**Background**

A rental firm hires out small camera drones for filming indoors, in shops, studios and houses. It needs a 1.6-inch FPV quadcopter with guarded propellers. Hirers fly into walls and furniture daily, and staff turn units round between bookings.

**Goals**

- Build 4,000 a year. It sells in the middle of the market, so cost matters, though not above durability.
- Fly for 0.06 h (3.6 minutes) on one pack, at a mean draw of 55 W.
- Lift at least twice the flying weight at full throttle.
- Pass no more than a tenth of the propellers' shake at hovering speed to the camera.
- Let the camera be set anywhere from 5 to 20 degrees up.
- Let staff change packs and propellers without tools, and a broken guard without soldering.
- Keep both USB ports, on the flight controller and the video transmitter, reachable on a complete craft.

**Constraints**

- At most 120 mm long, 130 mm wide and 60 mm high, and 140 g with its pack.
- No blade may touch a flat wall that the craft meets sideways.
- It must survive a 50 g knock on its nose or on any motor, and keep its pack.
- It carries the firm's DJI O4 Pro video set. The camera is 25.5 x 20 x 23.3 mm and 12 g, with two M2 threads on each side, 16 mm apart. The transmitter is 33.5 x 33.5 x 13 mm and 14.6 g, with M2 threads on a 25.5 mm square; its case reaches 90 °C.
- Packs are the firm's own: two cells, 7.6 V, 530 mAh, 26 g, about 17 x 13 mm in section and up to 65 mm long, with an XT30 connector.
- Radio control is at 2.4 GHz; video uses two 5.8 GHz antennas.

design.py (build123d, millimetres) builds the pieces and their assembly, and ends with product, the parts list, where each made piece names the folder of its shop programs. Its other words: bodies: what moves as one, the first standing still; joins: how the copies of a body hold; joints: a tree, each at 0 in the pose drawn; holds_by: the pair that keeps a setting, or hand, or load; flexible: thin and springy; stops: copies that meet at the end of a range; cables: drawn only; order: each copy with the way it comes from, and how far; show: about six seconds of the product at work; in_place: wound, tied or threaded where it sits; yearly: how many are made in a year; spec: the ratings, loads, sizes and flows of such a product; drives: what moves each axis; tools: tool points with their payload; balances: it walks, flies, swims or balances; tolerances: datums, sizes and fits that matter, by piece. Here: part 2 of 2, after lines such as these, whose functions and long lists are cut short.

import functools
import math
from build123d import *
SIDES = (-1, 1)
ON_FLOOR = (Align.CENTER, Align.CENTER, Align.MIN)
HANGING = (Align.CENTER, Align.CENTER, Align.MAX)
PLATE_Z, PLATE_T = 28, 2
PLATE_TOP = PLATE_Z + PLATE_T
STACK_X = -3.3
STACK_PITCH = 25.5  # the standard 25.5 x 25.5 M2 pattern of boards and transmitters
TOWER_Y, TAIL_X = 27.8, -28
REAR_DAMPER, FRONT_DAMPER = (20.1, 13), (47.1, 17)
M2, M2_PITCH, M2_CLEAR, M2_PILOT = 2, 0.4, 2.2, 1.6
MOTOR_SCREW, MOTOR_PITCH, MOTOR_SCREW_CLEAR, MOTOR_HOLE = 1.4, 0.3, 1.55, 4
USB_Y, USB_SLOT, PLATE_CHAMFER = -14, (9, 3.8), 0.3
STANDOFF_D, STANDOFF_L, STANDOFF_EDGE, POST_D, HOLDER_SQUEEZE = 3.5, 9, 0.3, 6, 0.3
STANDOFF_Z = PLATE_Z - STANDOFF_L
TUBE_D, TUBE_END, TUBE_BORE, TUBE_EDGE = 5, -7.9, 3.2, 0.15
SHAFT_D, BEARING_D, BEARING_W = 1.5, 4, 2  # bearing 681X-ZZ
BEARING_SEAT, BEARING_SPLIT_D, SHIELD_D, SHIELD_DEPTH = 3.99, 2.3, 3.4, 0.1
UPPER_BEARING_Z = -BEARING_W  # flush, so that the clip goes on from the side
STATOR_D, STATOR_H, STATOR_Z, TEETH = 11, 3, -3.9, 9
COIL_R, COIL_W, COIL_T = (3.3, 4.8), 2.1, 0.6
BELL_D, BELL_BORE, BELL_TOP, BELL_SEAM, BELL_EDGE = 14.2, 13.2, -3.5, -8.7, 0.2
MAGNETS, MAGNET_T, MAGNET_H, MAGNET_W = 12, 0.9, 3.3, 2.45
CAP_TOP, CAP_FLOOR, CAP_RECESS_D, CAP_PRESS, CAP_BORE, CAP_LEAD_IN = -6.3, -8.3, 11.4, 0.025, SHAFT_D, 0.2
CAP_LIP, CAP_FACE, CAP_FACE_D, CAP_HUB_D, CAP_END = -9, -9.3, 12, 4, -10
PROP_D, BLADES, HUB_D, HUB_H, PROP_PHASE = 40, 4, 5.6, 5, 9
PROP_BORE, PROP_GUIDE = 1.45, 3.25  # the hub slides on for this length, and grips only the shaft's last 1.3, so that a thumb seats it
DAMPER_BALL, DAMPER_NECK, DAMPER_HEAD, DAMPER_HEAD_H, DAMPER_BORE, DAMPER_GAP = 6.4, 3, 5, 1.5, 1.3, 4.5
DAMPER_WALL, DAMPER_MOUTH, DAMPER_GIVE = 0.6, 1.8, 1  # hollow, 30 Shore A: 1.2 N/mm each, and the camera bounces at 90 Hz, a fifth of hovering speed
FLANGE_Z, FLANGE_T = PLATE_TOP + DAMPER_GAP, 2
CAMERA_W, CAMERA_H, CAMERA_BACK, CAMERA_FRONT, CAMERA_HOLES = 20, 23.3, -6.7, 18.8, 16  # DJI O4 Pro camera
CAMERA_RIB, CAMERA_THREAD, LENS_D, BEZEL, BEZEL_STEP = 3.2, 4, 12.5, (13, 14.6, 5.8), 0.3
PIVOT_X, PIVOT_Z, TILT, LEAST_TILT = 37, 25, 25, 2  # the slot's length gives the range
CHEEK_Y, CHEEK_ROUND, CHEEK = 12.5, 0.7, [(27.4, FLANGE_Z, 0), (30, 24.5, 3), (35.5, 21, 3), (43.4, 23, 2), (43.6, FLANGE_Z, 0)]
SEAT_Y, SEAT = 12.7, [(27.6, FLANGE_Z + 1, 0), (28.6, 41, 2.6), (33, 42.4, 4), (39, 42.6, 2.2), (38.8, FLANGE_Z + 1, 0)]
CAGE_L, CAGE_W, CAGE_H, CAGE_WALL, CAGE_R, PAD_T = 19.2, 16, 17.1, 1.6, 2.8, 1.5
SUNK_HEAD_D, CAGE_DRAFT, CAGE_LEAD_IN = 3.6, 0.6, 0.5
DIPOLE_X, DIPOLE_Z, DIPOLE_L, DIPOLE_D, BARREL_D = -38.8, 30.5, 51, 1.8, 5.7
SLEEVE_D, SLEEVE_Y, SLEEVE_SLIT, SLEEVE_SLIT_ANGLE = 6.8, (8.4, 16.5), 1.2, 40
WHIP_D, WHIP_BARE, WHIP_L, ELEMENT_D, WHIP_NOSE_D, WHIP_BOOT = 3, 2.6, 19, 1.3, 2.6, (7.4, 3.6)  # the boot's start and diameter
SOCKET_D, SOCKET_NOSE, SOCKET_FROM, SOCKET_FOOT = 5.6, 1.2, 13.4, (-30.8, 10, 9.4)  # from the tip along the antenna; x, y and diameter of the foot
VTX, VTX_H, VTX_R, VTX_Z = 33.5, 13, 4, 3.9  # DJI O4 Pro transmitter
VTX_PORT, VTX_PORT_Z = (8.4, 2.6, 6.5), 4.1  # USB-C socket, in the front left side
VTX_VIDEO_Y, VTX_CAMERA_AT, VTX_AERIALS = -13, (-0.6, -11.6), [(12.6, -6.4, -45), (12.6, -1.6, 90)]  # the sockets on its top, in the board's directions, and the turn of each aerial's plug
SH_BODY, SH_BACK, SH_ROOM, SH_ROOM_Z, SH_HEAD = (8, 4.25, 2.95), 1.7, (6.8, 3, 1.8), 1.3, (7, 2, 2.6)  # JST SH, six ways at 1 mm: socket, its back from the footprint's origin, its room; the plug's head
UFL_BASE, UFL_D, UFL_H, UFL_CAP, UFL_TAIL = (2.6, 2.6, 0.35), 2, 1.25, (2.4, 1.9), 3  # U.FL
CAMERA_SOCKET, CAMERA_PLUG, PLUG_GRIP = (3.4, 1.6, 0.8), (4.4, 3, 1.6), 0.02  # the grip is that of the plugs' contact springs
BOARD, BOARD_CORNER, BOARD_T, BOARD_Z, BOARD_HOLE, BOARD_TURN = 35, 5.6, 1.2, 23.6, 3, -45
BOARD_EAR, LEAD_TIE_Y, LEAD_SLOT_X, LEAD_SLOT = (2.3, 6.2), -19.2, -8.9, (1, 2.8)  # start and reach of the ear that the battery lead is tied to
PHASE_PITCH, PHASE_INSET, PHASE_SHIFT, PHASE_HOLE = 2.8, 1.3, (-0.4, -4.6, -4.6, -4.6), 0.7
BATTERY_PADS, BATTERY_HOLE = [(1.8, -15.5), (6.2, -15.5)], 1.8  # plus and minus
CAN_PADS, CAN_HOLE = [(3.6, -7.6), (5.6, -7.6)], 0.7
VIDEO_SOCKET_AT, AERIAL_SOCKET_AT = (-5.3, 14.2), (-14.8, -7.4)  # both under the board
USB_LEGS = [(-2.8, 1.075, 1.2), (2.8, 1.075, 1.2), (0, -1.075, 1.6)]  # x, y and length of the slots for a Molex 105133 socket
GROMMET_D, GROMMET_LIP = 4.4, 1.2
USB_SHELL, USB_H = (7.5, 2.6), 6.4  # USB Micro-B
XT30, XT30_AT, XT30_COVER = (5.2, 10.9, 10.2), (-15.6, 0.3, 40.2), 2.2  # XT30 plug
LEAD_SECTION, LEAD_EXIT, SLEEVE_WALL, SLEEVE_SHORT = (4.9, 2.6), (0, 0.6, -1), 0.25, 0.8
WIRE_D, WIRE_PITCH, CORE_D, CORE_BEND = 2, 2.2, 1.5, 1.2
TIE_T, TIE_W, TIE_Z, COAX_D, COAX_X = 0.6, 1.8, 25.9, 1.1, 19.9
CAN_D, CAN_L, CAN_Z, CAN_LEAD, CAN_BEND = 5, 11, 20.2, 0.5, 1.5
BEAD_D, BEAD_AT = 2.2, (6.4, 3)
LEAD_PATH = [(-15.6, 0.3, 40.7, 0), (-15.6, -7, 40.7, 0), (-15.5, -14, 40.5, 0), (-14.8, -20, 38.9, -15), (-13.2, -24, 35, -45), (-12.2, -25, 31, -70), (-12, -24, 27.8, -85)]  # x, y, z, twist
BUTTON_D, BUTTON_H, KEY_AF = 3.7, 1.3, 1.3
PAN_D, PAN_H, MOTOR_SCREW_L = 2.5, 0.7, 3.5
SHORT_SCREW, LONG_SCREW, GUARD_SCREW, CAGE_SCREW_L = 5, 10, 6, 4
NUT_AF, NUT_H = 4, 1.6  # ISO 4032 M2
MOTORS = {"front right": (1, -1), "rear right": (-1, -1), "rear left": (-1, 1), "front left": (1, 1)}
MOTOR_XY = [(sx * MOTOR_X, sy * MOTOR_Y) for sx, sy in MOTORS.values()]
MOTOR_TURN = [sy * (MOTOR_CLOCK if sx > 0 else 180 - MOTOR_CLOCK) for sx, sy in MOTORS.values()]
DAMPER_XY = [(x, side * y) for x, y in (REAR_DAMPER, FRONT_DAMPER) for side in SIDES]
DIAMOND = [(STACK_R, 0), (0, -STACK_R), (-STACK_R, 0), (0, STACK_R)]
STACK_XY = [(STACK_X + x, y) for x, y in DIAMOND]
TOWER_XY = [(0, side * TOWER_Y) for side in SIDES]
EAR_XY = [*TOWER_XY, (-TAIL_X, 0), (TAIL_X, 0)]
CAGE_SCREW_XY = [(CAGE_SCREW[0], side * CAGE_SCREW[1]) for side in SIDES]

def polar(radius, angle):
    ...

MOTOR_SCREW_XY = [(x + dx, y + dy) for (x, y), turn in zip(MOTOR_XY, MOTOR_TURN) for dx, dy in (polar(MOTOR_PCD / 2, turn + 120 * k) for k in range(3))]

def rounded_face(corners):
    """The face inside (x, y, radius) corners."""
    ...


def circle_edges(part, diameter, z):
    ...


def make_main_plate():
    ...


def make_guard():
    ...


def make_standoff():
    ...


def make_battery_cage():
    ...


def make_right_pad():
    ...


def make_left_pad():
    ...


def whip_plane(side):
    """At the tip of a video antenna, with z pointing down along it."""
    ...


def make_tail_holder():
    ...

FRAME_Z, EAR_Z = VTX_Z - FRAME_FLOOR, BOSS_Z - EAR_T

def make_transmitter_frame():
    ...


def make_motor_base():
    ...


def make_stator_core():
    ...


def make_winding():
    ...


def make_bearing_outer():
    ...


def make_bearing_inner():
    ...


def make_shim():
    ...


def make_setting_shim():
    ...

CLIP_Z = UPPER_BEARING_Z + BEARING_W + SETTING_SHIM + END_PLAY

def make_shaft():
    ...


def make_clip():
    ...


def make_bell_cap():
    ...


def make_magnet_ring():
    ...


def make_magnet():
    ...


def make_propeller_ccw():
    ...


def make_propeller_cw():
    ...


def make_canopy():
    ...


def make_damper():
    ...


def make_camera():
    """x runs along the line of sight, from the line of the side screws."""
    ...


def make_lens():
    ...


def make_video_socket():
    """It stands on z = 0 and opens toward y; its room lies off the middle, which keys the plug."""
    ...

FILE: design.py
def make_video_plug():
    with BuildPart() as plug:
        with Locations((0, SH_MOUTH, SH_ROOM_Z)):
            Box(SH_ROOM[0] + PLUG_GRIP, *SH_ROOM[1:], align=(Align.CENTER, Align.MAX, Align.CENTER))
            chamfer(plug.edges().group_by(Axis.Y)[0], 0.3)
        with Locations((0, SH_MOUTH, SH_BODY[2] / 2)):
            Box(*SH_HEAD, align=(Align.CENTER, Align.MIN, Align.CENTER))
    return plug.part


def make_aerial_socket():
    with BuildPart() as socket:
        Box(*UFL_BASE, align=ON_FLOOR)
        Cylinder(UFL_D / 2, UFL_H, align=ON_FLOOR)
        chamfer(circle_edges(socket.part, UFL_D, UFL_H), 0.15)
    return socket.part


def make_aerial_plug():
    """Its lead leaves along x."""
    diameter, height = UFL_CAP
    with BuildPart() as plug:
        with Locations((0, 0, UFL_BASE[2])):
            Cylinder(diameter / 2, height, align=ON_FLOOR)
        with Locations((0, 0, UFL_LEAD_Z)):
            Box(UFL_TAIL, COAX_D + 0.2, COAX_D + 0.2, align=(Align.MIN, Align.CENTER, Align.CENTER))
        Cylinder(UFL_D / 2, UFL_H, align=ON_FLOOR, mode=Mode.SUBTRACT)
    return plug.part


def make_camera_plug():
    with BuildPart() as plug:
        Box(*CAMERA_PLUG, align=ON_FLOOR)
        Box(CAMERA_SOCKET[0] - PLUG_GRIP, *CAMERA_SOCKET[1:], align=ON_FLOOR, mode=Mode.SUBTRACT)
    return plug.part


SH_MOUTH, UFL_LEAD_Z = SH_BODY[1] - SH_BACK, UFL_BASE[2] + UFL_CAP[1] - COAX_D / 2 - 0.1
VTX_AT = Pos(0, 0, VTX_Z) * Rot(0, 0, BOARD_TURN)
VTX_VIDEO_AT = (VIDEO_SOCKET_AT[0] + polar(STACK_X, BOARD_TURN)[0], VTX_VIDEO_Y)  # in line with the board's socket


def make_transmitter():
    width, height, depth = VTX_PORT
    with BuildPart() as unit:
        with BuildSketch():
            RectangleRounded(VTX, VTX, VTX_R)
        extrude(amount=VTX_H)
        chamfer(unit.faces().sort_by(Axis.Z)[-1].edges(), 0.8)
        with GridLocations(STACK_PITCH, STACK_PITCH, 2, 2):
            Cylinder(M2 / 2, 4.5, align=ON_FLOOR, mode=Mode.SUBTRACT)
        with BuildSketch(Plane.XZ.offset(-VTX / 2)):
            with Locations((0, VTX_PORT_Z)):
                SlotOverall(width, height)
                Rectangle(6.7, 0.7, mode=Mode.SUBTRACT)
        extrude(amount=depth, mode=Mode.SUBTRACT)
        with Locations((*VTX_VIDEO_AT, VTX_H)):
            add(make_video_socket())
        with Locations(*[(x, y, VTX_H) for x, y, _ in VTX_AERIALS]):
            add(make_aerial_socket())
        with Locations((*VTX_CAMERA_AT, VTX_H)):
            Box(*CAMERA_SOCKET, align=ON_FLOOR)
    return unit.part


BOARD_EDGES = [(1, 0), (0, -1), (-1, 0), (0, 1)]  # the way out of the edge that faces each motor
BOARD_AT = Pos(STACK_X, 0, BOARD_Z) * Rot(0, 0, BOARD_TURN)
USB_AT = Pos(*polar(USB_Y, 90 - BOARD_TURN)) * Rot(0, 0, -BOARD_TURN)


LEAD_SLOT_AT = BOARD_AT.inverse() * Pos(LEAD_SLOT_X, LEAD_TIE_Y, BOARD_Z) * Rot(0, 0, 90)


def board_outline():
    """A square with its corners cut off; at the right one an ear runs on under the battery lead."""
    half, flat, (start, reach) = BOARD / 2, BOARD / 2 - BOARD_CORNER, BOARD_EAR
    corners = [(half, -flat), (half, flat), (flat, half), (-flat, half), (-half, flat), (-half, -flat), (-flat, -half), (start, -half), (start + reach, -half - reach)]
    return [(x, y, 1) for x, y in corners]


def on_board(x, y, z):
    return (BOARD_AT * Pos(x, y, z)).position


def from_edge(n, along, inward):
    """A place in the board's axes, measured from the middle of the edge's power stage for motor n."""
    (out_x, out_y), reach, along = BOARD_EDGES[n], BOARD / 2 - inward, along + PHASE_SHIFT[n]
    return out_x * reach - out_y * along, out_y * reach + out_x * along


def phase_pads(n):
    return [from_edge(n, k * PHASE_PITCH, PHASE_INSET) for k in (-1, 0, 1)]


def make_flight_board():
    with BuildPart() as board:
        with BuildSketch():
            add(rounded_face(board_outline()))
            with Locations(LEAD_SLOT_AT):
                SlotOverall(LEAD_SLOT[1], LEAD_SLOT[0], mode=Mode.SUBTRACT)
            for x, y, length in USB_LEGS:
                with Locations(USB_AT * Pos(x, y)):
                    SlotOverall(length, 0.5, mode=Mode.SUBTRACT)
        extrude(amount=BOARD_T)
        with GridLocations(STACK_PITCH, STACK_PITCH, 2, 2):
            Hole(BOARD_HOLE / 2)
        for diameter, places in ((PHASE_HOLE, [p for n in range(4) for p in phase_pads(n)]), (BATTERY_HOLE, BATTERY_PADS), (CAN_HOLE, CAN_PADS)):
            with Locations(*places):
                Hole(diameter / 2)
    return board.part


def make_grommet():
    with BuildPart() as grommet:
        with Locations((0, 0, -GROMMET_LIP)):
            Cylinder(GROMMET_D / 2, GROMMET_LIP + PLATE_Z - BOARD_Z, align=ON_FLOOR)
        with BuildSketch():
            Circle(GROMMET_D)
            Circle(BOARD_HOLE / 2, mode=Mode.SUBTRACT)
        extrude(amount=BOARD_T, mode=Mode.SUBTRACT)
        Hole(M2 / 2)
    return grommet.part


def make_usb_socket():
    width, depth = USB_SHELL
    with BuildPart() as socket:
        with BuildSketch() as shell:
            add(rounded_face([(-width / 2, depth / 2, 0.6), (-width / 2, -0.2, 0.6), (1 - width / 2, -depth / 2, 0.6), (width / 2 - 1, -depth / 2, 0.6), (width / 2, -0.2, 0.6), (width / 2, depth / 2, 0.6)]))
        extrude(amount=USB_H)
        with BuildSketch(Plane.XY.offset(USB_H)):
            add(shell.sketch)
            offset(amount=-0.3)
            with Locations((0, 0.3)):
                Rectangle(5, 0.6, mode=Mode.SUBTRACT)
        extrude(amount=-3.5, mode=Mode.SUBTRACT)
    return socket.part


def lead_planes():
    """Sections across the battery lead, from the plug to the end of the sleeve; x runs from the minus to the plus wire."""
    path = Edge.make_spline([Vector(p[:3]) for p in LEAD_PATH], tangents=[(0, -1, 0), LEAD_EXIT])
    ways = [path.tangent_at(Vector(p[:3])) for p in LEAD_PATH]
    return [Plane(origin=(x, y, z), x_dir=way.cross(Vector(-1, 0, 0)).rotate(Axis((0, 0, 0), way), twist), z_dir=way) for (x, y, z, twist), way in zip(LEAD_PATH, ways)]


def make_lead_sleeve():
    """The flat sleeve over the two battery wires."""
    width, thick = LEAD_SECTION
    with BuildPart() as sleeve:
        for wall, mode in ((0, Mode.ADD), (SLEEVE_WALL, Mode.SUBTRACT)):
            for plane in lead_planes():
                with BuildSketch(plane):
                    RectangleRounded(width - 2 * wall, thick - 2 * wall, 0.9 - wall)
            loft(mode=mode)
        split(bisect_by=lead_planes()[0].offset(SLEEVE_SHORT))
    return sleeve.part


WIRE_Z = BOARD_Z + BOARD_T + WIRE_D / 2


def tied_wire_x(side):
    return LEAD_PATH[-1][0] - side * WIRE_PITCH / 2


def battery_wire(side, pad):
    """From the plug through the sleeve and flat over the board's ear; the bare end is bent down into its solder hole."""
    sleeved, hole = [plane.from_local_coords((side * WIRE_PITCH / 2, 0)) for plane in lead_planes()], on_board(*pad, -0.4)
    tied = Vector(tied_wire_x(side), LEAD_TIE_Y, WIRE_Z)
    way = (Vector(hole.X, hole.Y, WIRE_Z) - tied).normalized()
    end = Vector(hole.X, hole.Y, WIRE_Z) - way * (CORE_BEND + 0.1)
    with BuildPart() as wire:
        with BuildLine():
            Spline(*sleeved, tied + Vector(0, -2.4, 0.25), tied, end, tangents=[(0, -1, 0), way])
        with BuildSketch(Plane(origin=sleeved[0], z_dir=(0, -1, 0))):
            Circle(WIRE_D / 2)
        sweep()
        with BuildLine():
            FilletPolyline(end - way * 0.2, (hole.X, hole.Y, WIRE_Z), hole, radius=CORE_BEND)
        with BuildSketch(Plane(origin=end - way * 0.2, z_dir=way)):
            Circle(CORE_D / 2)
        sweep()
    return wire.part


def make_plus_wire():
    return battery_wire(1, BATTERY_PADS[0])


def make_minus_wire():
    return battery_wire(-1, BATTERY_PADS[1])


def make_cable_tie():
    """Round the front grommet and the camera's lead, which it keeps out of the propellers."""
    with BuildPart() as tie:
        for wall, mode in ((TIE_T, Mode.ADD), (0, Mode.SUBTRACT)):
            with BuildSketch():
                with BuildLine():
                    CenterArc(STACK_XY[0], GROMMET_D / 2 + wall, 0, 360)
                    CenterArc((COAX_X, 0), COAX_D + wall, 0, 360)
                make_hull()
            extrude(amount=TIE_W, mode=mode)
    return tie.part


def make_lead_tie():
    """Round both battery wires and the board's ear, so that a pull on the plug doesn't reach the solder."""
    left, right, top = on_board(BOARD_EAR[0], -BOARD / 2, 0).X, LEAD_SLOT_X - LEAD_SLOT[0] / 2, BOARD_Z + BOARD_T
    with BuildPart() as tie:
        with BuildSketch(Plane.XZ.offset(-LEAD_TIE_Y)):
            with BuildLine():
                Polyline((left, top), (left, BOARD_Z), (right, BOARD_Z), (right, top))
                for side in SIDES:
                    CenterArc((tied_wire_x(side), WIRE_Z), WIRE_D / 2, 0, 360)
            inside = make_hull()
            offset(amount=TIE_T)
            add(inside, mode=Mode.SUBTRACT)
        extrude(amount=TIE_W / 2, both=True)
    return tie.part


def make_battery_plug():
    thick, length, height = XT30
    face = Plane(origin=XT30_AT, x_dir=(-1, 0, 0), z_dir=(0, 1, 0))
    with BuildPart() as housing:
        with BuildSketch(face) as plug:
            Rectangle(thick, height)
            chamfer(plug.vertices(), 1.2)
        extrude(amount=length)
        with BuildSketch(face.offset(XT30_COVER)):
            Rectangle(2 * thick, 2 * height)
            add(offset(plug.sketch_local, -0.25, kind=Kind.INTERSECTION, mode=Mode.PRIVATE), mode=Mode.SUBTRACT)
        extrude(amount=0.3, mode=Mode.SUBTRACT)
        with BuildSketch(face.offset(length)):
            add(offset(plug.sketch_local, -0.6, kind=Kind.INTERSECTION, mode=Mode.PRIVATE))
            with GridLocations(0, 5, 1, 2):
                Circle(1, mode=Mode.SUBTRACT)
        extrude(amount=-5.5, mode=Mode.SUBTRACT)
    return housing.part


def make_capacitor():
    """In the board's axes: the can lies under it, and its leads are bent up through their holes."""
    (plus_x, y), (minus_x, _) = CAN_PADS
    end, z = Plane.XZ.offset(-y - CAN_BEND), CAN_Z - BOARD_Z
    with BuildPart() as can:
        with BuildSketch(end):
            with Locations(((plus_x + minus_x) / 2, z)):
                Circle(CAN_D / 2)
        extrude(amount=-CAN_L)
        fillet(can.edges().filter_by(GeomType.CIRCLE), 0.5)
        for x in (plus_x, minus_x):
            with BuildLine(Plane.YZ.offset(x)):
                FilletPolyline((y + CAN_BEND, z), (y, z), (y, BOARD_T + 0.5), radius=0.8)
            with BuildSketch(end):
                with Locations((x, z)):
                    Circle(CAN_LEAD / 2)
            sweep()
    return can.part


def make_capacitor_bead():
    """The adhesive that holds the can's free end to the board, so that its leads don't shake."""
    with BuildPart() as bead:
        with Locations(BEAD_AT):
            Cylinder(BEAD_D / 2, BOARD_Z - CAN_Z - CAN_D / 5, align=HANGING)
        add(make_capacitor(), mode=Mode.SUBTRACT)
    return bead.part


def make_antenna_sleeve():
    (boot, boot_d), mouth = WHIP_BOOT, SOCKET_FROM - SOCKET_NOSE - 0.2
    with BuildPart() as sleeve:
        with BuildSketch(Plane.XZ):
            Polygon((ELEMENT_D / 2, WHIP_BARE), (WHIP_NOSE_D / 2, WHIP_BARE), (WHIP_NOSE_D / 2, boot - 1), (boot_d / 2, boot), (boot_d / 2, mouth), (WHIP_D / 2, mouth),
                    (WHIP_D / 2, WHIP_L), (ELEMENT_D / 2, WHIP_L), align=None)
        revolve(axis=Axis.Z)
    return sleeve.part


def make_antenna_element():
    with BuildPart() as element:
        Cylinder(ELEMENT_D / 2, WHIP_L, align=ON_FLOOR)
        Cylinder(ELEMENT_D / 4, WHIP_BARE / 2, align=ON_FLOOR, mode=Mode.SUBTRACT)
    return element.part


def make_receiver_antenna():
    end = SLEEVE_Y[0] - 0.2
    with BuildPart() as dipole:
        with BuildSketch():
            with BuildLine():
                ThreePointArc((1.6, -end), (BARREL_D / 2, 0), (1.6, end))
                Polyline((1.6, end), (0, end), (0, -end), (1.6, -end))
            make_face()
        revolve(axis=Axis.Y)
        Cylinder(DIPOLE_D / 2, DIPOLE_L, rotation=(90, 0, 0))
        fillet(dipole.edges().group_by(Axis.Y)[0] + dipole.edges().group_by(Axis.Y)[-1], 0.6)
        Cylinder(1.1, 4, align=HANGING)
    return dipole.part


# ---------------------------------------------------------------- fasteners

def button_screw(length):
    with BuildPart() as screw:
        with BuildSketch(Plane.XZ):
            with BuildLine():
                Polyline((1, BUTTON_H), (0, BUTTON_H), (0, -length), (M2 / 2 - 0.2, -length), (M2 / 2, 0.2 - length), (M2 / 2, 0), (BUTTON_D / 2, 0), (BUTTON_D / 2, 0.4))
                RadiusArc((BUTTON_D / 2, 0.4), (1, BUTTON_H), -5)
            make_face()
        revolve(axis=Axis.Z)
        with BuildSketch(Plane.XY.offset(BUTTON_H)):
            RegularPolygon(KEY_AF / 2, 6, major_radius=False)
        extrude(amount=-0.9, mode=Mode.SUBTRACT)
    return screw.part


def make_short_screw():
    return button_screw(SHORT_SCREW)


def make_long_screw():
    return button_screw(LONG_SCREW)


def make_guard_screw():
    return button_screw(GUARD_SCREW)


def make_motor_screw():
    with BuildPart() as screw:
        Cylinder(PAN_D / 2, PAN_H, align=ON_FLOOR)
        fillet(circle_edges(screw.part, PAN_D, PAN_H), 0.4)
        Cylinder(MOTOR_SCREW / 2, MOTOR_SCREW_L, align=HANGING)
        with BuildSketch(Plane.XY.offset(PAN_H)):
            Rectangle(1.5, 0.35)
            Rectangle(0.35, 1.5)
        extrude(amount=-0.5, mode=Mode.SUBTRACT)
    return screw.part


def make_cage_screw():
    with BuildPart() as screw:
        Cone(M2 / 2, SUNK_HEAD_D / 2, (SUNK_HEAD_D - M2) / 2, align=HANGING)
        Cylinder(M2 / 2, CAGE_SCREW_L, align=HANGING)
        with BuildSketch():
            RegularPolygon(KEY_AF / 2, 6, major_radius=False)
        extrude(amount=-0.8, mode=Mode.SUBTRACT)
    return screw.part


def make_nut():
    with BuildPart() as nut:
        with BuildSketch():
            RegularPolygon(NUT_AF / 2, 6, major_radius=False)
        extrude(amount=NUT_H)
        Hole(M2 / 2)
    return nut.part


VIDEO_PLUGS = [BOARD_AT * Pos(*VIDEO_SOCKET_AT) * Rot(0, 180, 0), VTX_AT * Pos(*VTX_VIDEO_AT, VTX_H)]
AERIAL_SOCKET = BOARD_AT * Pos(*AERIAL_SOCKET_AT) * Rot(180, 0, 0)
AERIAL_PLUGS = [*(VTX_AT * Pos(x, y, VTX_H) * Rot(0, 0, turn) for x, y, turn in VTX_AERIALS), AERIAL_SOCKET * Rot(0, 0, 130)]
CAMERA_PLUG_AT = VTX_AT * Pos(*VTX_CAMERA_AT, VTX_H)
CAMERA_AT = Pos(PIVOT_X, 0, PIVOT_Z) * Rot(0, -TILT, 0) * Pos(0, 0, CAMERA_HOLES / 2)

if __name__ == "__main__":
    motors = [Pos(x, y, PLATE_Z) * Rot(0, 0, turn) for (x, y), turn in zip(MOTOR_XY, MOTOR_TURN)]
    props = [Pos(x, y, PLATE_Z + CAP_END) * Rot(0, 0, PROP_PHASE * (-1) ** k) for k, (x, y) in enumerate(MOTOR_XY)]
    bearings = [at * Pos(0, 0, z) for at in motors for z in (UPPER_BEARING_Z, TUBE_END)]
    camera_screws = [CAMERA_AT * Pos(0, side * y, z) * Rot(-90 * side, 0, 0) for y, z in ((SEAT_Y, CAMERA_HOLES / 2), (CHEEK_Y, -CAMERA_HOLES / 2)) for side in SIDES]
    from_below = Rot(180, 0, 0)
    base, core, winding, outer, inner = make_motor_base(), make_stator_core(), make_winding(), make_bearing_outer(), make_bearing_inner()
    shaft, shim, clip, cap, ring, magnet = make_shaft(), make_shim(), make_clip(), make_bell_cap(), make_magnet_ring(), make_magnet()
    ccw, cw, damper, grommet, sleeve, element = make_propeller_ccw(), make_propeller_cw(), make_damper(), make_grommet(), make_antenna_sleeve(), make_antenna_element()
    short, long, guard_screw, motor_screw, cage_screw = make_short_screw(), make_long_screw(), make_guard_screw(), make_motor_screw(), make_cage_screw()
    nut, setting_shim, video_plug, aerial_plug = make_nut(), make_setting_shim(), make_video_plug(), make_aerial_plug()
    assembly = Compound(children=[
        Pos(0, 0, PLATE_Z) * make_main_plate(),  # Main plate-1
        make_guard(),  # Guard-1
        Pos(TAIL_X, 0, STANDOFF_Z) * make_standoff(),  # Standoff-1
        Pos(STACK_X, 0, PLATE_TOP) * make_battery_cage(),  # Battery cage-1
        Pos(0, 0, PLATE_TOP) * make_right_pad(),  # Right pad-1
        Pos(0, 0, PLATE_TOP) * make_left_pad(),  # Left pad-1
        make_tail_holder(),  # Tail holder-1
        make_transmitter_frame(),  # Transmitter frame-1
        VTX_AT * make_transmitter(),  # Transmitter-1
        BOARD_AT * make_flight_board(),  # Flight board-1
        BOARD_AT * make_capacitor(),  # Capacitor-1
        BOARD_AT * make_capacitor_bead(),  # Capacitor bead-1
        BOARD_AT * USB_AT * Pos(0, 0, BOARD_T) * make_usb_socket(),  # USB socket-1
        VIDEO_PLUGS[0] * make_video_socket(),  # Video socket-1
        AERIAL_SOCKET * make_aerial_socket(),  # Aerial socket-1
        CAMERA_PLUG_AT * make_camera_plug(),  # Camera plug-1
        *[at * video_plug for at in VIDEO_PLUGS],  # Video plug
        *[at * aerial_plug for at in AERIAL_PLUGS],  # Aerial plug
        make_battery_plug(),  # Battery plug-1
        make_lead_sleeve(),  # Lead sleeve-1
        make_plus_wire(),  # Plus wire-1
        make_minus_wire(),  # Minus wire-1
        make_lead_tie(),  # Lead tie-1
        Pos(0, 0, TIE_Z) * make_cable_tie(),  # Cable tie-1
        make_canopy(),  # Canopy-1
        CAMERA_AT * make_camera(),  # Camera-1
        CAMERA_AT * make_lens(),  # Lens-1
        Pos(DIPOLE_X, 0, DIPOLE_Z) * make_receiver_antenna(),  # Receiver antenna-1
        *[whip_plane(side).location * sleeve for side in SIDES],  # Antenna sleeve
        *[whip_plane(side).location * element for side in SIDES],  # Antenna element
        *[Pos(x, y, PLATE_TOP + DAMPER_GAP / 2) * damper for x, y in DAMPER_XY],  # Damper
        *[Pos(x, y, BOARD_Z) * grommet for x, y in STACK_XY],  # Grommet
        *[at * base for at in motors],  # Motor base
        *[at * core for at in motors],  # Stator core
        *[at * winding for at in motors],  # Stator winding
        *[at * outer for at in bearings],  # Bearing outer ring
        *[at * inner for at in bearings],  # Bearing inner ring
        *[at * shaft for at in motors],  # Motor shaft
        *[at * Pos(0, 0, CAP_FLOOR) * shim for at in motors],  # Shim
        *[at * Pos(0, 0, UPPER_BEARING_Z + BEARING_W) * setting_shim for at in motors],  # Setting shim

        *[at * Pos(0, 0, CLIP_Z) * clip for at in motors],  # Shaft clip
        *[at * cap for at in motors],  # Bell cap
        *[at * ring for at in motors],  # Magnet ring
        *[at * Rot(0, 0, 360 * k / MAGNETS) * magnet for at in motors for k in range(MAGNETS)],  # Magnet
        *[at * ccw for at in props[0::2]],  # Propeller CCW
        *[at * cw for at in props[1::2]],  # Propeller CW
        *[Pos(x, y, PLATE_TOP) * motor_screw for x, y in MOTOR_SCREW_XY],  # Motor screw
        *[Pos(x, y, PLATE_TOP) * long for x, y in STACK_XY],  # Long screw
        Pos(TAIL_X, 0, EAR_Z) * from_below * long,  # Long screw-5
        *[at * short for at in camera_screws],  # Short screw
        *[Pos(x, y, FRAME_Z) * from_below * short for x, y in DIAMOND],  # Short screw
        Pos(TAIL_X, 0, PLATE_TOP) * short,  # Short screw-9
        *[Pos(x, y, PLATE_TOP) * guard_screw for x, y in TOWER_XY],  # Guard screw
        *[Pos(x, y, EAR_Z) * from_below * guard_screw for x, y in EAR_XY[:3]],  # Guard screw
        *[Pos(x, y, PLATE_TOP + PAD_T - 0.1) * cage_screw for x, y in CAGE_SCREW_XY],  # Cage screw
        *[Pos(x, y, BOARD_Z - GROMMET_LIP - NUT_H) * nut for x, y in STACK_XY],  # Nut
    ])


# ---------------------------------------------------------------- product

TEAL, BLACK, SMOKY, ANODISED = "#38c9aa plastic", "black plastic", "#55555a plastic", "#1c1c1e anodised"
UP, DOWN, FRONT_LEFT = [0, 0, 1], [0, 0, -1], [*polar(1, 45), 0]
FOUR = (1, 2, 3, 4)


def copies(piece, *numbers):
    return [f"{piece}-{n}" for n in numbers]


def thread(male, d, pitch, start, end):
    return {"male": male, "d": d, "pitch": pitch, "from": list(start), "to": list(end)}


def screw(name, d, pitch, length, finish, start=0):
    return {"bought": name, "material": "steel", "finish": finish, "threads": [thread(True, d, pitch, (0, 0, -start), (0, 0, -length))]}


def put(names, way, travel):
    return {"put": [names] if isinstance(names, str) else names, "from": list(way), "travel": travel}


def magnets_of(n):
    return copies("Magnet", *range(MAGNETS * (n - 1) + 1, MAGNETS * n + 1))


def propeller_of(n):
    return f"Propeller {'CCW' if n % 2 else 'CW'}-{(n + 1) // 2}"


def motor_joins(n):
    return [[f"Stator core-{n}", f"Motor base-{n}", "glue"], *([ring, f"Motor base-{n}", "press"] for ring in copies("Bearing outer ring", 2 * n - 1, 2 * n)),
            [f"Motor shaft-{n}", f"Bell cap-{n}", "press"], [f"Magnet ring-{n}", f"Bell cap-{n}", "press"], [f"Shaft clip-{n}", f"Motor shaft-{n}", "snap"],
            *([ring, f"Motor shaft-{n}", "press"] for ring in copies("Bearing inner ring", 2 * n - 1, 2 * n)),  # a push fit, which lets the bell out once the clip is off
            [propeller_of(n), f"Motor shaft-{n}", "press"], *([magnet, f"Magnet ring-{n}", "glue"] for magnet in magnets_of(n))]


def motor_steps(n):
    # The shaft is pressed home to the stop of its tool, and the bell is balanced with putty in its recess. The gap under the groove is then gauged for the setting shim.
    bell = [{"put": [f"Bell cap-{n}"]}, put(f"Motor shaft-{n}", UP, 12), put(f"Magnet ring-{n}", UP, 8), put(magnets_of(n), UP, 8), put(f"Shim-{n}", UP, 12)]
    motor = [{"put": [f"Motor base-{n}"]}, put([f"Bearing outer ring-{2 * n - 1}", f"Bearing inner ring-{2 * n - 1}"], UP, 6), put([f"Bearing outer ring-{2 * n}", f"Bearing inner ring-{2 * n}"], DOWN, 6),
             put([f"Stator core-{n}", f"Stator winding-{n}"], DOWN, 8), put(f"@bell {n}", DOWN, 12), put(f"Setting shim-{n}", UP, 3), put(f"Shaft clip-{n}", (*polar(-1, MOTOR_TURN[n - 1]), 0), 6)]
    return [{"group": f"bell {n}", "steps": bell}, {"group": f"motor {n}", "steps": motor}, put(f"@motor {n}", DOWN, 10)]


def cable(d, finish, *points):
    return {"d": d, "finish": finish, "through": [p if isinstance(p, list) else ["frame", [round(v, 2) for v in p]] for p in points]}


def motor_wires(n):
    """Three wires from the coils of motor n, over the rim of its bell, along its arm and down to their pads on the board's underside."""
    at, (out_x, out_y) = Pos(*MOTOR_XY[n], PLATE_Z) * Rot(0, 0, MOTOR_TURN[n] + 180), BOARD_EDGES[n]
    pads = sorted(phase_pads(n), key=lambda pad: (at.inverse() * BOARD_AT * Pos(*pad)).position.Y)
    return [cable(0.8, "black rubber", *((at * Pos(r, 0.9 * k, z)).position for r, z in MOTOR_WIRE), *(on_board(x + out * out_x, y + out * out_y, z) for out, z in MOTOR_WIRE_END))
            for k, (x, y) in zip((-1, 0, 1), pads)]


def over_transmitter(points):
    return [(VTX_AT * Pos(x, y, VTX_H + z)).position for x, y, z in points]


def video_wire(k, colour):
    """One of six, from the board's plug round to the transmitter's."""
    start, end = ((at * Pos(way * (k - 2.5), SH_MOUTH + SH_HEAD[1], SH_BODY[2] / 2)).position for at, way in zip(VIDEO_PLUGS, SIDES))
    return cable(0.6, f"{colour} plastic", start, *over_transmitter((VTX_VIDEO_AT[0] + k - 2.5, y, z) for y, z in VIDEO_LOOP), end)


def camera_lead(side):
    return cable(COAX_D, "black rubber", ["camera", [round(v, 2) for v in (CAMERA_AT * Pos(CAMERA_BACK, side * COAX_D / 2, 4)).position]], *((x, side * COAX_D / 2, z) for x, z in CAMERA_BOW),
                 *(p + Vector(0, 0.7 * side * COAX_D, 0) for p in over_transmitter(CAMERA_LOOP)), (CAMERA_PLUG_AT * Pos(-side * COAX_D / 2, CAMERA_PLUG[1] / 2, CAMERA_PLUG[2] / 2)).position)


def aerial_lead(plug, *points):
    return cable(COAX_D, "black rubber", *points, *((plug * Pos(UFL_TAIL + beyond, 0, UFL_LEAD_Z)).position for beyond in (1, 0)))


MOTOR_WIRE, MOTOR_WIRE_END = [(4, STATOR_Z + COIL_T), (7, -1.8), (11, -0.8)], [(4.4, 0.1), (2, -0.5), (0, -0.4)]  # from the motor's axis; out from the pad
CAMERA_BOW = [(24.1, 34.6), (22.7, 36.6), (21, 37.4), (19.2, 36.4), (18.6, 34), (19.5, 31), (COAX_X, 28), (COAX_X, 25.4)]  # the slack for tilt and suspension, as (x, z)
# Each lead crosses the transmitter's top to a socket on the far side, so the unit comes down 17 mm while it is still plugged in. Heights are over its top
VIDEO_LOOP = [(17.5, 4.8), (18, 3.6), (17.5, 2.4), (15.6, 1.2), (11, 0.5), (6, 0.8), (2.6, 3.4), (-0.6, 5.1), (-3.8, 3.6), (-6.6, 1.7)]
CAMERA_LOOP = [(13.2, 14.4, 4.6), (10, 15, 1.7), (5, 14.4, 0.8), (0.8, 11, 0.7), (-0.8, 4, 0.7), (-0.7, -4, 0.7), (-0.6, -8, 0.8)]
WHIP_LOOPS = [[(-13.6, -23.8, 3.3), (-8, -20.4, 3.4), (-1, -18.4, 3.2), (6, -18, 3), (13, -18, 2.4), (16.8, -14.4, 1.9)],
              [(-23.8, -13.6, 3.3), (-20.4, -7.6, 2.7), (-16, 1, 2.8), (-11, 7, 3), (-3, 8.4, 3), (5, 7.6, 2.4), (10.4, 6.2, 1.8)]]
STATOR = "wound stator 1103, 9 teeth, 14000 KV, 12 A peak"
BEARING = "ball bearing 681X-ZZ 1.5 x 4 x 2"
CAMERA = "DJI O4 Pro camera module"
PIGTAIL = "XT30 male battery plug 30 A with sleeved 18 AWG lead"
ANTENNA = "5.8 GHz sleeved dipole antenna with U.FL lead"

product = {
    "name": "1.6-inch cinewhoop FPV quadcopter",
    "yearly": 4000,
    "pieces": {
        "Main plate": {"folder": "main_plate", "material": "aluminium 7075-T6", "finish": ANODISED,  # as stiff and nearly as strong as 3K carbon laminate, which the shop doesn't cut
                       "threads": [thread(False, M2, M2_PITCH, (x, y, PLATE_T), (x, y, 0)) for x, y in CAGE_SCREW_XY]},
        "Guard": {"folder": "guard", "material": "PA6", "finish": TEAL},
        "Canopy": {"folder": "canopy", "material": "PA6", "finish": TEAL},
        "Transmitter frame": {"folder": "transmitter_frame", "material": "PA6-GF30", "finish": BLACK},  # it keeps its shape against the transmitter's case at 90 deg C
        "Battery cage": {"folder": "battery_cage", "material": "TPU", "finish": BLACK},  # cage and holder are moulded, as the shop prints no TPU
        "Tail holder": {"folder": "tail_holder", "material": "TPU", "finish": BLACK},
        "Right pad": {"folder": "right_pad", "material": "rubber EPDM", "finish": "#3a3a3c rubber"},
        "Left pad": {"folder": "left_pad", "material": "rubber EPDM", "finish": "#3a3a3c rubber"},
        "Damper": {"folder": "damper", "material": "silicone", "finish": "black rubber"},  # 30 Shore A
        "Propeller CCW": {"folder": "propeller_ccw", "material": "PA6", "finish": SMOKY},  # smoke-tinted nylon, as the shop moulds polycarbonate only from 1 mm up
        "Propeller CW": {"folder": "propeller_cw", "material": "PA6", "finish": SMOKY},
        "Standoff": {"folder": "standoff", "material": "aluminium 6061-T6", "finish": ANODISED, "threads": [thread(False, M2, M2_PITCH, (0, 0, STANDOFF_L), (0, 0, 0))]},
        "Motor base": {"folder": "motor_base", "material": "aluminium 7075-T6", "finish": ANODISED},
        "Bell cap": {"folder": "bell_cap", "material": "aluminium 7075-T6", "finish": ANODISED},
        "Magnet ring": {"folder": "magnet_ring", "material": "structural steel S355", "finish": "black paint"},
        "Flight board": {"folder": "flight_board", "material": "FR4", "finish": BLACK},
        "Stator core": {"bought": STATOR, "material": "electrical steel", "finish": "#4f7a3a paint", "grams": 0.9},
        "Stator winding": {"bought": STATOR, "material": "copper", "finish": "copper", "grams": 0.5},
        "Magnet": {"bought": "arc magnet NdFeB N52SH 2.45 x 3.3 x 0.9, nickel plated", "material": "neodymium", "finish": "nickel", "grams": 0.055},  # north and south face inward in turn
        "Bearing outer ring": {"bought": BEARING, "material": "steel", "finish": "steel", "grams": 0.1},
        "Bearing inner ring": {"bought": BEARING, "material": "steel", "finish": "steel", "grams": 0.04},
        "Motor shaft": {"bought": "motor shaft 1.5 x 16.4, stainless 420, hardened and ground, with clip groove, knurled for the cap", "material": "stainless steel 420", "finish": "steel", "grams": 0.2},
        "Shim": {"bought": "brass shim washer 1.5 x 2.2 x 0.4", "material": "brass", "finish": "brass"},
        "Setting shim": {"bought": "brass shim washer 1.5 x 2.2, chosen from 0.15 to 0.65 in steps of 0.05", "material": "brass", "finish": "brass"},
        "Shaft clip": {"bought": "E-clip DIN 6799 size 1.2", "material": "spring steel", "finish": "blackened steel", "flexible": True},
        "Camera": {"bought": CAMERA, "material": "aluminium", "finish": "#1c1c1e paint", "grams": 11.5,
                   "threads": [thread(False, M2, M2_PITCH, (0, side * CAMERA_W / 2, z * CAMERA_HOLES / 2), (0, side * (CAMERA_W / 2 - CAMERA_THREAD), z * CAMERA_HOLES / 2)) for side in SIDES for z in SIDES]},
        "Lens": {"bought": CAMERA, "material": "glass", "finish": "#101828 plastic", "grams": 0.5},
        "Transmitter": {"bought": "DJI O4 Pro video transmitter 7.4 to 26.4 V 8 W", "material": "aluminium", "finish": "#2a2a2c paint", "grams": 14.6,
                        "threads": [thread(False, M2, M2_PITCH, (x * STACK_PITCH / 2, y * STACK_PITCH / 2, 0), (x * STACK_PITCH / 2, y * STACK_PITCH / 2, 4.5)) for x in SIDES for y in SIDES]},
        "Antenna sleeve": {"bought": ANTENNA, "material": "PVC", "finish": BLACK, "grams": 0.45},
        "Antenna element": {"bought": ANTENNA, "material": "copper", "finish": "nickel", "grams": 0.22},
        "Receiver antenna": {"bought": "2.4 GHz T dipole antenna with U.FL lead", "material": "PVC", "finish": BLACK, "grams": 0.9},
        "Battery plug": {"bought": PIGTAIL, "material": "PA6", "finish": BLACK, "grams": 1.2},
        "Lead sleeve": {"bought": PIGTAIL, "material": "silicone", "finish": "black rubber", "grams": 0.2},
        "Plus wire": {"bought": PIGTAIL, "material": "copper", "finish": "#c8282c plastic", "grams": 0.7},
        "Minus wire": {"bought": PIGTAIL, "material": "copper", "finish": "black rubber", "grams": 0.7},
        **{tie: {"bought": "cable tie 1.8 x 60", "material": "PA6", "finish": BLACK, "flexible": True} for tie in ("Cable tie", "Lead tie")},
        "Video socket": {"bought": "JST SH socket SM06B-SRSS-TB, 6 ways", "material": "PA6", "finish": "#e8e4d8 plastic", "grams": 0.12},
        "Video plug": {"bought": "JST SH plug SHR-06V-S, crimped on the transmitter's six-wire lead", "material": "PA6", "finish": "#e8e4d8 plastic", "grams": 0.08},
        "Aerial socket": {"bought": "U.FL socket U.FL-R-SMT-1", "material": "brass", "finish": "brass", "grams": 0.02},
        "Aerial plug": {"bought": "U.FL plug, crimped on its antenna's lead", "material": "brass", "finish": "brass", "grams": 0.05},
        "Camera plug": {"bought": "micro-coaxial plug, fitted to the camera's lead", "material": "stainless steel 304", "finish": "nickel", "grams": 0.06},
        "Capacitor": {"bought": "electrolytic capacitor 220 uF 16 V low ESR 5 x 11", "material": "aluminium", "finish": BLACK, "grams": 0.5},
        "Capacitor bead": {"bought": "neutral-cure silicone adhesive", "material": "silicone", "finish": "white rubber"},
        "USB socket": {"bought": "USB Micro-B socket, upright", "material": "steel", "finish": "nickel", "grams": 0.3},
        "Grommet": {"bought": "M2 flight controller grommet 4.4 x 6.6", "material": "silicone", "finish": "black rubber", "grams": 0.07},  # its nut squeezes it to 5.6
        "Motor screw": screw("pan head screw M1.4 x 3.5, cross recess, thread lock", MOTOR_SCREW, MOTOR_PITCH, MOTOR_SCREW_L, "blackened steel"),
        "Short screw": screw("button head socket screw M2 x 5, thread lock", M2, M2_PITCH, SHORT_SCREW, "nickel"),
        "Long screw": screw("button head socket screw M2 x 10, thread lock", M2, M2_PITCH, LONG_SCREW, "nickel"),
        "Guard screw": screw("button head socket screw 2 x 6, thread-forming", M2, -0.6, GUARD_SCREW, "nickel"),
        "Cage screw": screw("countersunk socket screw M2 x 4, small head, thread lock", M2, M2_PITCH, CAGE_SCREW_L, "blackened steel", start=0.8),
        "Nut": {"bought": "ISO4032 M2"},
    },
    "bodies": {
        "frame": ["Main plate-1"],
        **{f"{name} rotor": [f"Motor shaft-{n}", f"Shim-{n}", f"Setting shim-{n}", f"Shaft clip-{n}", f"Bell cap-{n}", f"Magnet ring-{n}", propeller_of(n), *magnets_of(n), *copies("Bearing inner ring", 2 * n - 1, 2 * n)]
           for n, name in zip(FOUR, MOTORS)},
        "canopy": ["Canopy-1"],
        "camera": ["Camera-1", "Lens-1", *copies("Short screw", *FOUR)],
    },
    "joins": [*(join for n in FOUR for join in motor_joins(n)),
              ["Right pad-1", "Main plate-1", "glue"], ["Left pad-1", "Main plate-1", "glue"],
              *([part, "Flight board-1", "solder"] for part in ("USB socket-1", "Video socket-1", "Aerial socket-1", "Capacitor-1")), *(["Capacitor bead-1", side, "glue"] for side in ("Capacitor-1", "Flight board-1")),
              *([wire, end, "solder"] for wire in ("Plus wire-1", "Minus wire-1") for end in ("Flight board-1", "Battery plug-1")), ["Cable tie-1", "Grommet-1", "tie"],
              *(["Lead tie-1", held, "tie"] for held in ("Flight board-1", "Plus wire-1", "Minus wire-1")),
              ["Video plug-1", "Video socket-1", "press"], ["Aerial plug-3", "Aerial socket-1", "press"], *([plug, "Transmitter-1", "press"] for plug in ("Video plug-2", "Aerial plug-1", "Aerial plug-2", "Camera plug-1")),
              *([sleeve, "Tail holder-1", "press"] for sleeve in copies("Antenna sleeve", 1, 2)), ["Receiver antenna-1", "Tail holder-1", "snap"],
              # dampers and grommets are pulled through their holes, the dampers through the canopy's ears too
              *([damper, "Main plate-1", "snap"] for damper in copies("Damper", *FOUR)),
              *([grommet, "Flight board-1", "snap"] for grommet in copies("Grommet", *FOUR))],
    "joints": [*({"name": f"{name} rotor", "type": "hinge", "on": "frame", "moves": f"{name} rotor", "at": [x, y, PLATE_Z + STATOR_Z], "axis": [0, 0, sx * -sy]}
                 for (name, (sx, sy)), (x, y) in zip(MOTORS.items(), MOTOR_XY)),
               # the dampers also give sideways and in tilt, and their own squeeze ends the travel
               {"name": "camera suspension", "type": "slide", "on": "frame", "moves": "canopy", "at": [(REAR_DAMPER[0] + FRONT_DAMPER[0]) / 2, 0, FLANGE_Z], "axis": UP, "range": [-DAMPER_GIVE, DAMPER_GIVE], "holds_by": ["Damper-1", "Canopy-1"]},
               {"name": "camera tilt", "type": "hinge", "on": "canopy", "moves": "camera", "at": [PIVOT_X, 0, PIVOT_Z], "axis": [0, -1, 0], "range": [LEAST_TILT - TILT, 0], "holds_by": ["Short screw-1", "Canopy-1"]}],
    "stops": [{"joint": "camera tilt", "at": at, "between": ["Short screw-1", "Canopy-1"]} for at in (LEAST_TILT - TILT, 0)],
    # 0.68 mN m per ampere: 4.4 A lasting, 12 A at the controller's limit. The speed is the motor's at its lasting torque.
    # With its propeller it hovers at 29,000 rpm (30 g, 1.9 mN m), and the sagging pack holds it to about 50,000 (90 g, 5.6 mN m).
    "drives": [{"joint": f"{name} rotor", "by": [f"Stator core-{n}", f"Magnet ring-{n}"], "rated": 0.003, "peak": 0.008, "speed": 420000} for n, name in zip(FOUR, MOTORS)],
    "tools": [{"on": "Battery cage-1", "at": [STACK_X, 0, PLATE_TOP + CAGE_H / 2], "payload_kg": 0.026}],  # the pack, which isn't sold with it
    "balances": True,
    # Battery rail: 2 cells, 7.6 V (8.7 V full), 7 A mean, from the XT30 plug through the 18 AWG wires and a 0.5 milliohm shunt. At full throttle the bridges chop
    #   8.2 A in each winding to 6.5 A from the pack: 28 A with the video unit. The flight computer throttles back at 30 A on the shunt, and a bridge stops when its rotor stalls.
    #   Each of the four 12 A bridges has a gate driver, six N transistors and three wires to its stator. Together they lose 0.5 W in a hover, 1.2 W at 4.4 A and 4 W at full throttle.
    #   They have no fuse, which would drop the craft.
    # 9 V rail: synchronous step-up converter on the board behind a 4 A fuse, 1.5 A from 6 V up; the transmitter takes 0.9 A through the six-wire lead.
    # 5 V rail: step-down converter on the board, 1 A, or USB. 3.3 V rail: linear regulator from 5 V, 0.3 A, for the controllers, gyro, display chip and receiver.
    # The camera has its supply and data from the transmitter, by the coaxial bundle. Each antenna has its own coaxial lead.
    # The motors have no encoder or brake: the bridges read the idle winding and brake electrically. The radio's arming switch or loss of signal cuts them; the plug isolates.
    # Board and transmitter shed their heat in the rotors' draught; the transmitter stands by on low power until the motors are armed.
    "cables": [*(wire for n in range(4) for wire in motor_wires(n)),
               *(video_wire(k, colour) for k, colour in enumerate(("red", "black", "white", "grey", "black", "yellow"))), *map(camera_lead, SIDES),
               *(aerial_lead(plug, *(whip_plane(side).from_local_coords((0, 0, WHIP_L + along)) for along in (0, 3.6)), *over_transmitter(loop)) for plug, side, loop in zip(AERIAL_PLUGS, SIDES, WHIP_LOOPS)),
               aerial_lead(AERIAL_PLUGS[2], (DIPOLE_X, 0, DIPOLE_Z - 4), (-38, 0.9, 23.2), (-34.4, 3.2, 21.2), (-28, 5, 21.6))],
    "order": [
        {"put": ["Main plate-1"]}, put("Battery cage-1", UP, 5), put(copies("Cage screw", 1, 2), UP, 20), put(["Right pad-1", "Left pad-1"], UP, 20),
        *(step for n in FOUR for step in motor_steps(n)), put(copies("Motor screw", *range(1, 13)), UP, 6),
        {"group": "board", "steps": [{"put": ["Flight board-1"]}, put("USB socket-1", UP, 5), put(["Video socket-1", "Aerial socket-1", "Capacitor-1"], DOWN, 5), {"put": ["Capacitor bead-1"], "in_place": "poured"},
                                     put("Video plug-1", FRONT_LEFT, 6), put(copies("Grommet", *FOUR), UP, 8)]},
        # the battery lead goes down through the plate's window first, and is soldered in and tied down while the board hangs free on it
        {"put": ["Plus wire-1", "Minus wire-1", "Lead sleeve-1"], "in_place": "threaded"}, put("Battery plug-1", (0, 1, 0), 6),  # the lead comes with its plug on
        put("@board", DOWN, 15), {"put": ["Lead tie-1"], "in_place": "tied"},
        put(copies("Long screw", *FOUR), UP, 12), put(copies("Nut", *FOUR), DOWN, 5),  # the motors' wires are then soldered to the board's underside, which lies open
        put("Standoff-1", DOWN, 10), put("Short screw-9", UP, 8),
        {"group": "tail", "steps": [{"put": ["Tail holder-1"]}, put("Receiver antenna-1", (polar(1, SLEEVE_SLIT_ANGLE)[0], 0, polar(1, SLEEVE_SLIT_ANGLE)[1]), 12)]},
        put("@tail", DOWN, 20), put("Aerial plug-3", DOWN, 5),
        *(put([f"Antenna sleeve-{n}", f"Antenna element-{n}"], -whip_plane(side).z_dir, 12) for n, side in zip((1, 2), SIDES)),
        {"group": "head", "steps": [{"put": ["Canopy-1"]}, put(["Camera-1", "Lens-1"], DOWN, 30), put(copies("Short screw", 1, 3), (0, -1, 0), 8), put(copies("Short screw", 2, 4), (0, 1, 0), 8)]},
        put(copies("Damper", *FOUR), UP, 8), put("@head", UP, 25), {"put": ["Cable tie-1"], "in_place": "tied"},
        put("Guard-1", DOWN, 20), put(copies("Guard screw", 1, 2), UP, 8),
        # the transmitter is plugged in while it is held clear of the guard, on the slack of its leads
        {"group": "video", "steps": [{"put": ["Transmitter frame-1"]}, put("Transmitter-1", UP, 15), put(copies("Short screw", 5, 6, 7, 8), DOWN, 10),
                                     put("Video plug-2", FRONT_LEFT, 6), put(["Camera plug-1", *copies("Aerial plug", 1, 2)], UP, 5)]},
        put("@video", DOWN, 15), put([*copies("Guard screw", 3, 4, 5), "Long screw-5"], DOWN, 15),
        put([propeller_of(n) for n in FOUR], DOWN, 10)],
    "show": [{"move": {"camera tilt": LEAST_TILT - TILT, "camera suspension": -DAMPER_GIVE / 2}, "seconds": 0.8}, {"move": {"camera tilt": 0, "camera suspension": 0}, "seconds": 0.8},
             {"move": {f"{name} rotor": 360 for name in MOTORS}, "seconds": 1.4}, {"move": {f"{name} rotor": 3600 for name in MOTORS}, "seconds": 3, "steady": True}],
    "tolerances": {
        "Motor base": {"features": [{"at": [BEARING_SEAT / 2, 0, z], "size": [-0.004, 0.004]} for z in (UPPER_BEARING_Z + BEARING_W / 2, TUBE_END + BEARING_W / 2)]},
        "Bell cap": {"features": [{"at": [(BELL_BORE + CAP_PRESS) / 2, 0, CAP_FLOOR], "size": "js6"}, {"at": [CAP_BORE / 2, 0, CAP_FACE], "size": "H9"}]},
        "Magnet ring": {"features": [{"at": [BELL_BORE / 2, 0, CAP_FLOOR], "size": "JS6"}]},
        **{f"Propeller {hand}": {"features": [{"at": [PROP_BORE / 2, 0, -(PROP_GUIDE + HUB_H) / 2], "size": "H9"}]} for hand in ("CCW", "CW")}},
    "spec": {"grams": 88, "volts": 7.6, "watts": 55, "run_hours": 0.06, "size": [106, 114, 50],
             # thrust at the controller's limit; in a 50 g knock the pack either way, and the whole craft on its nose or on a motor
             "loads": [*({"on": propeller_of(n), "newtons": 1.3, "way": UP} for n in FOUR), *({"on": "Battery cage-1", "newtons": 13, "way": way} for way in ([1, 0, 0], [0, 1, 0])),
                       *({"on": "Main plate-1", "newtons": 60, "way": DOWN, "at": [x, y, PLATE_TOP]} for x, y in (FRONT_DAMPER, MOTOR_XY[1]))]},
}
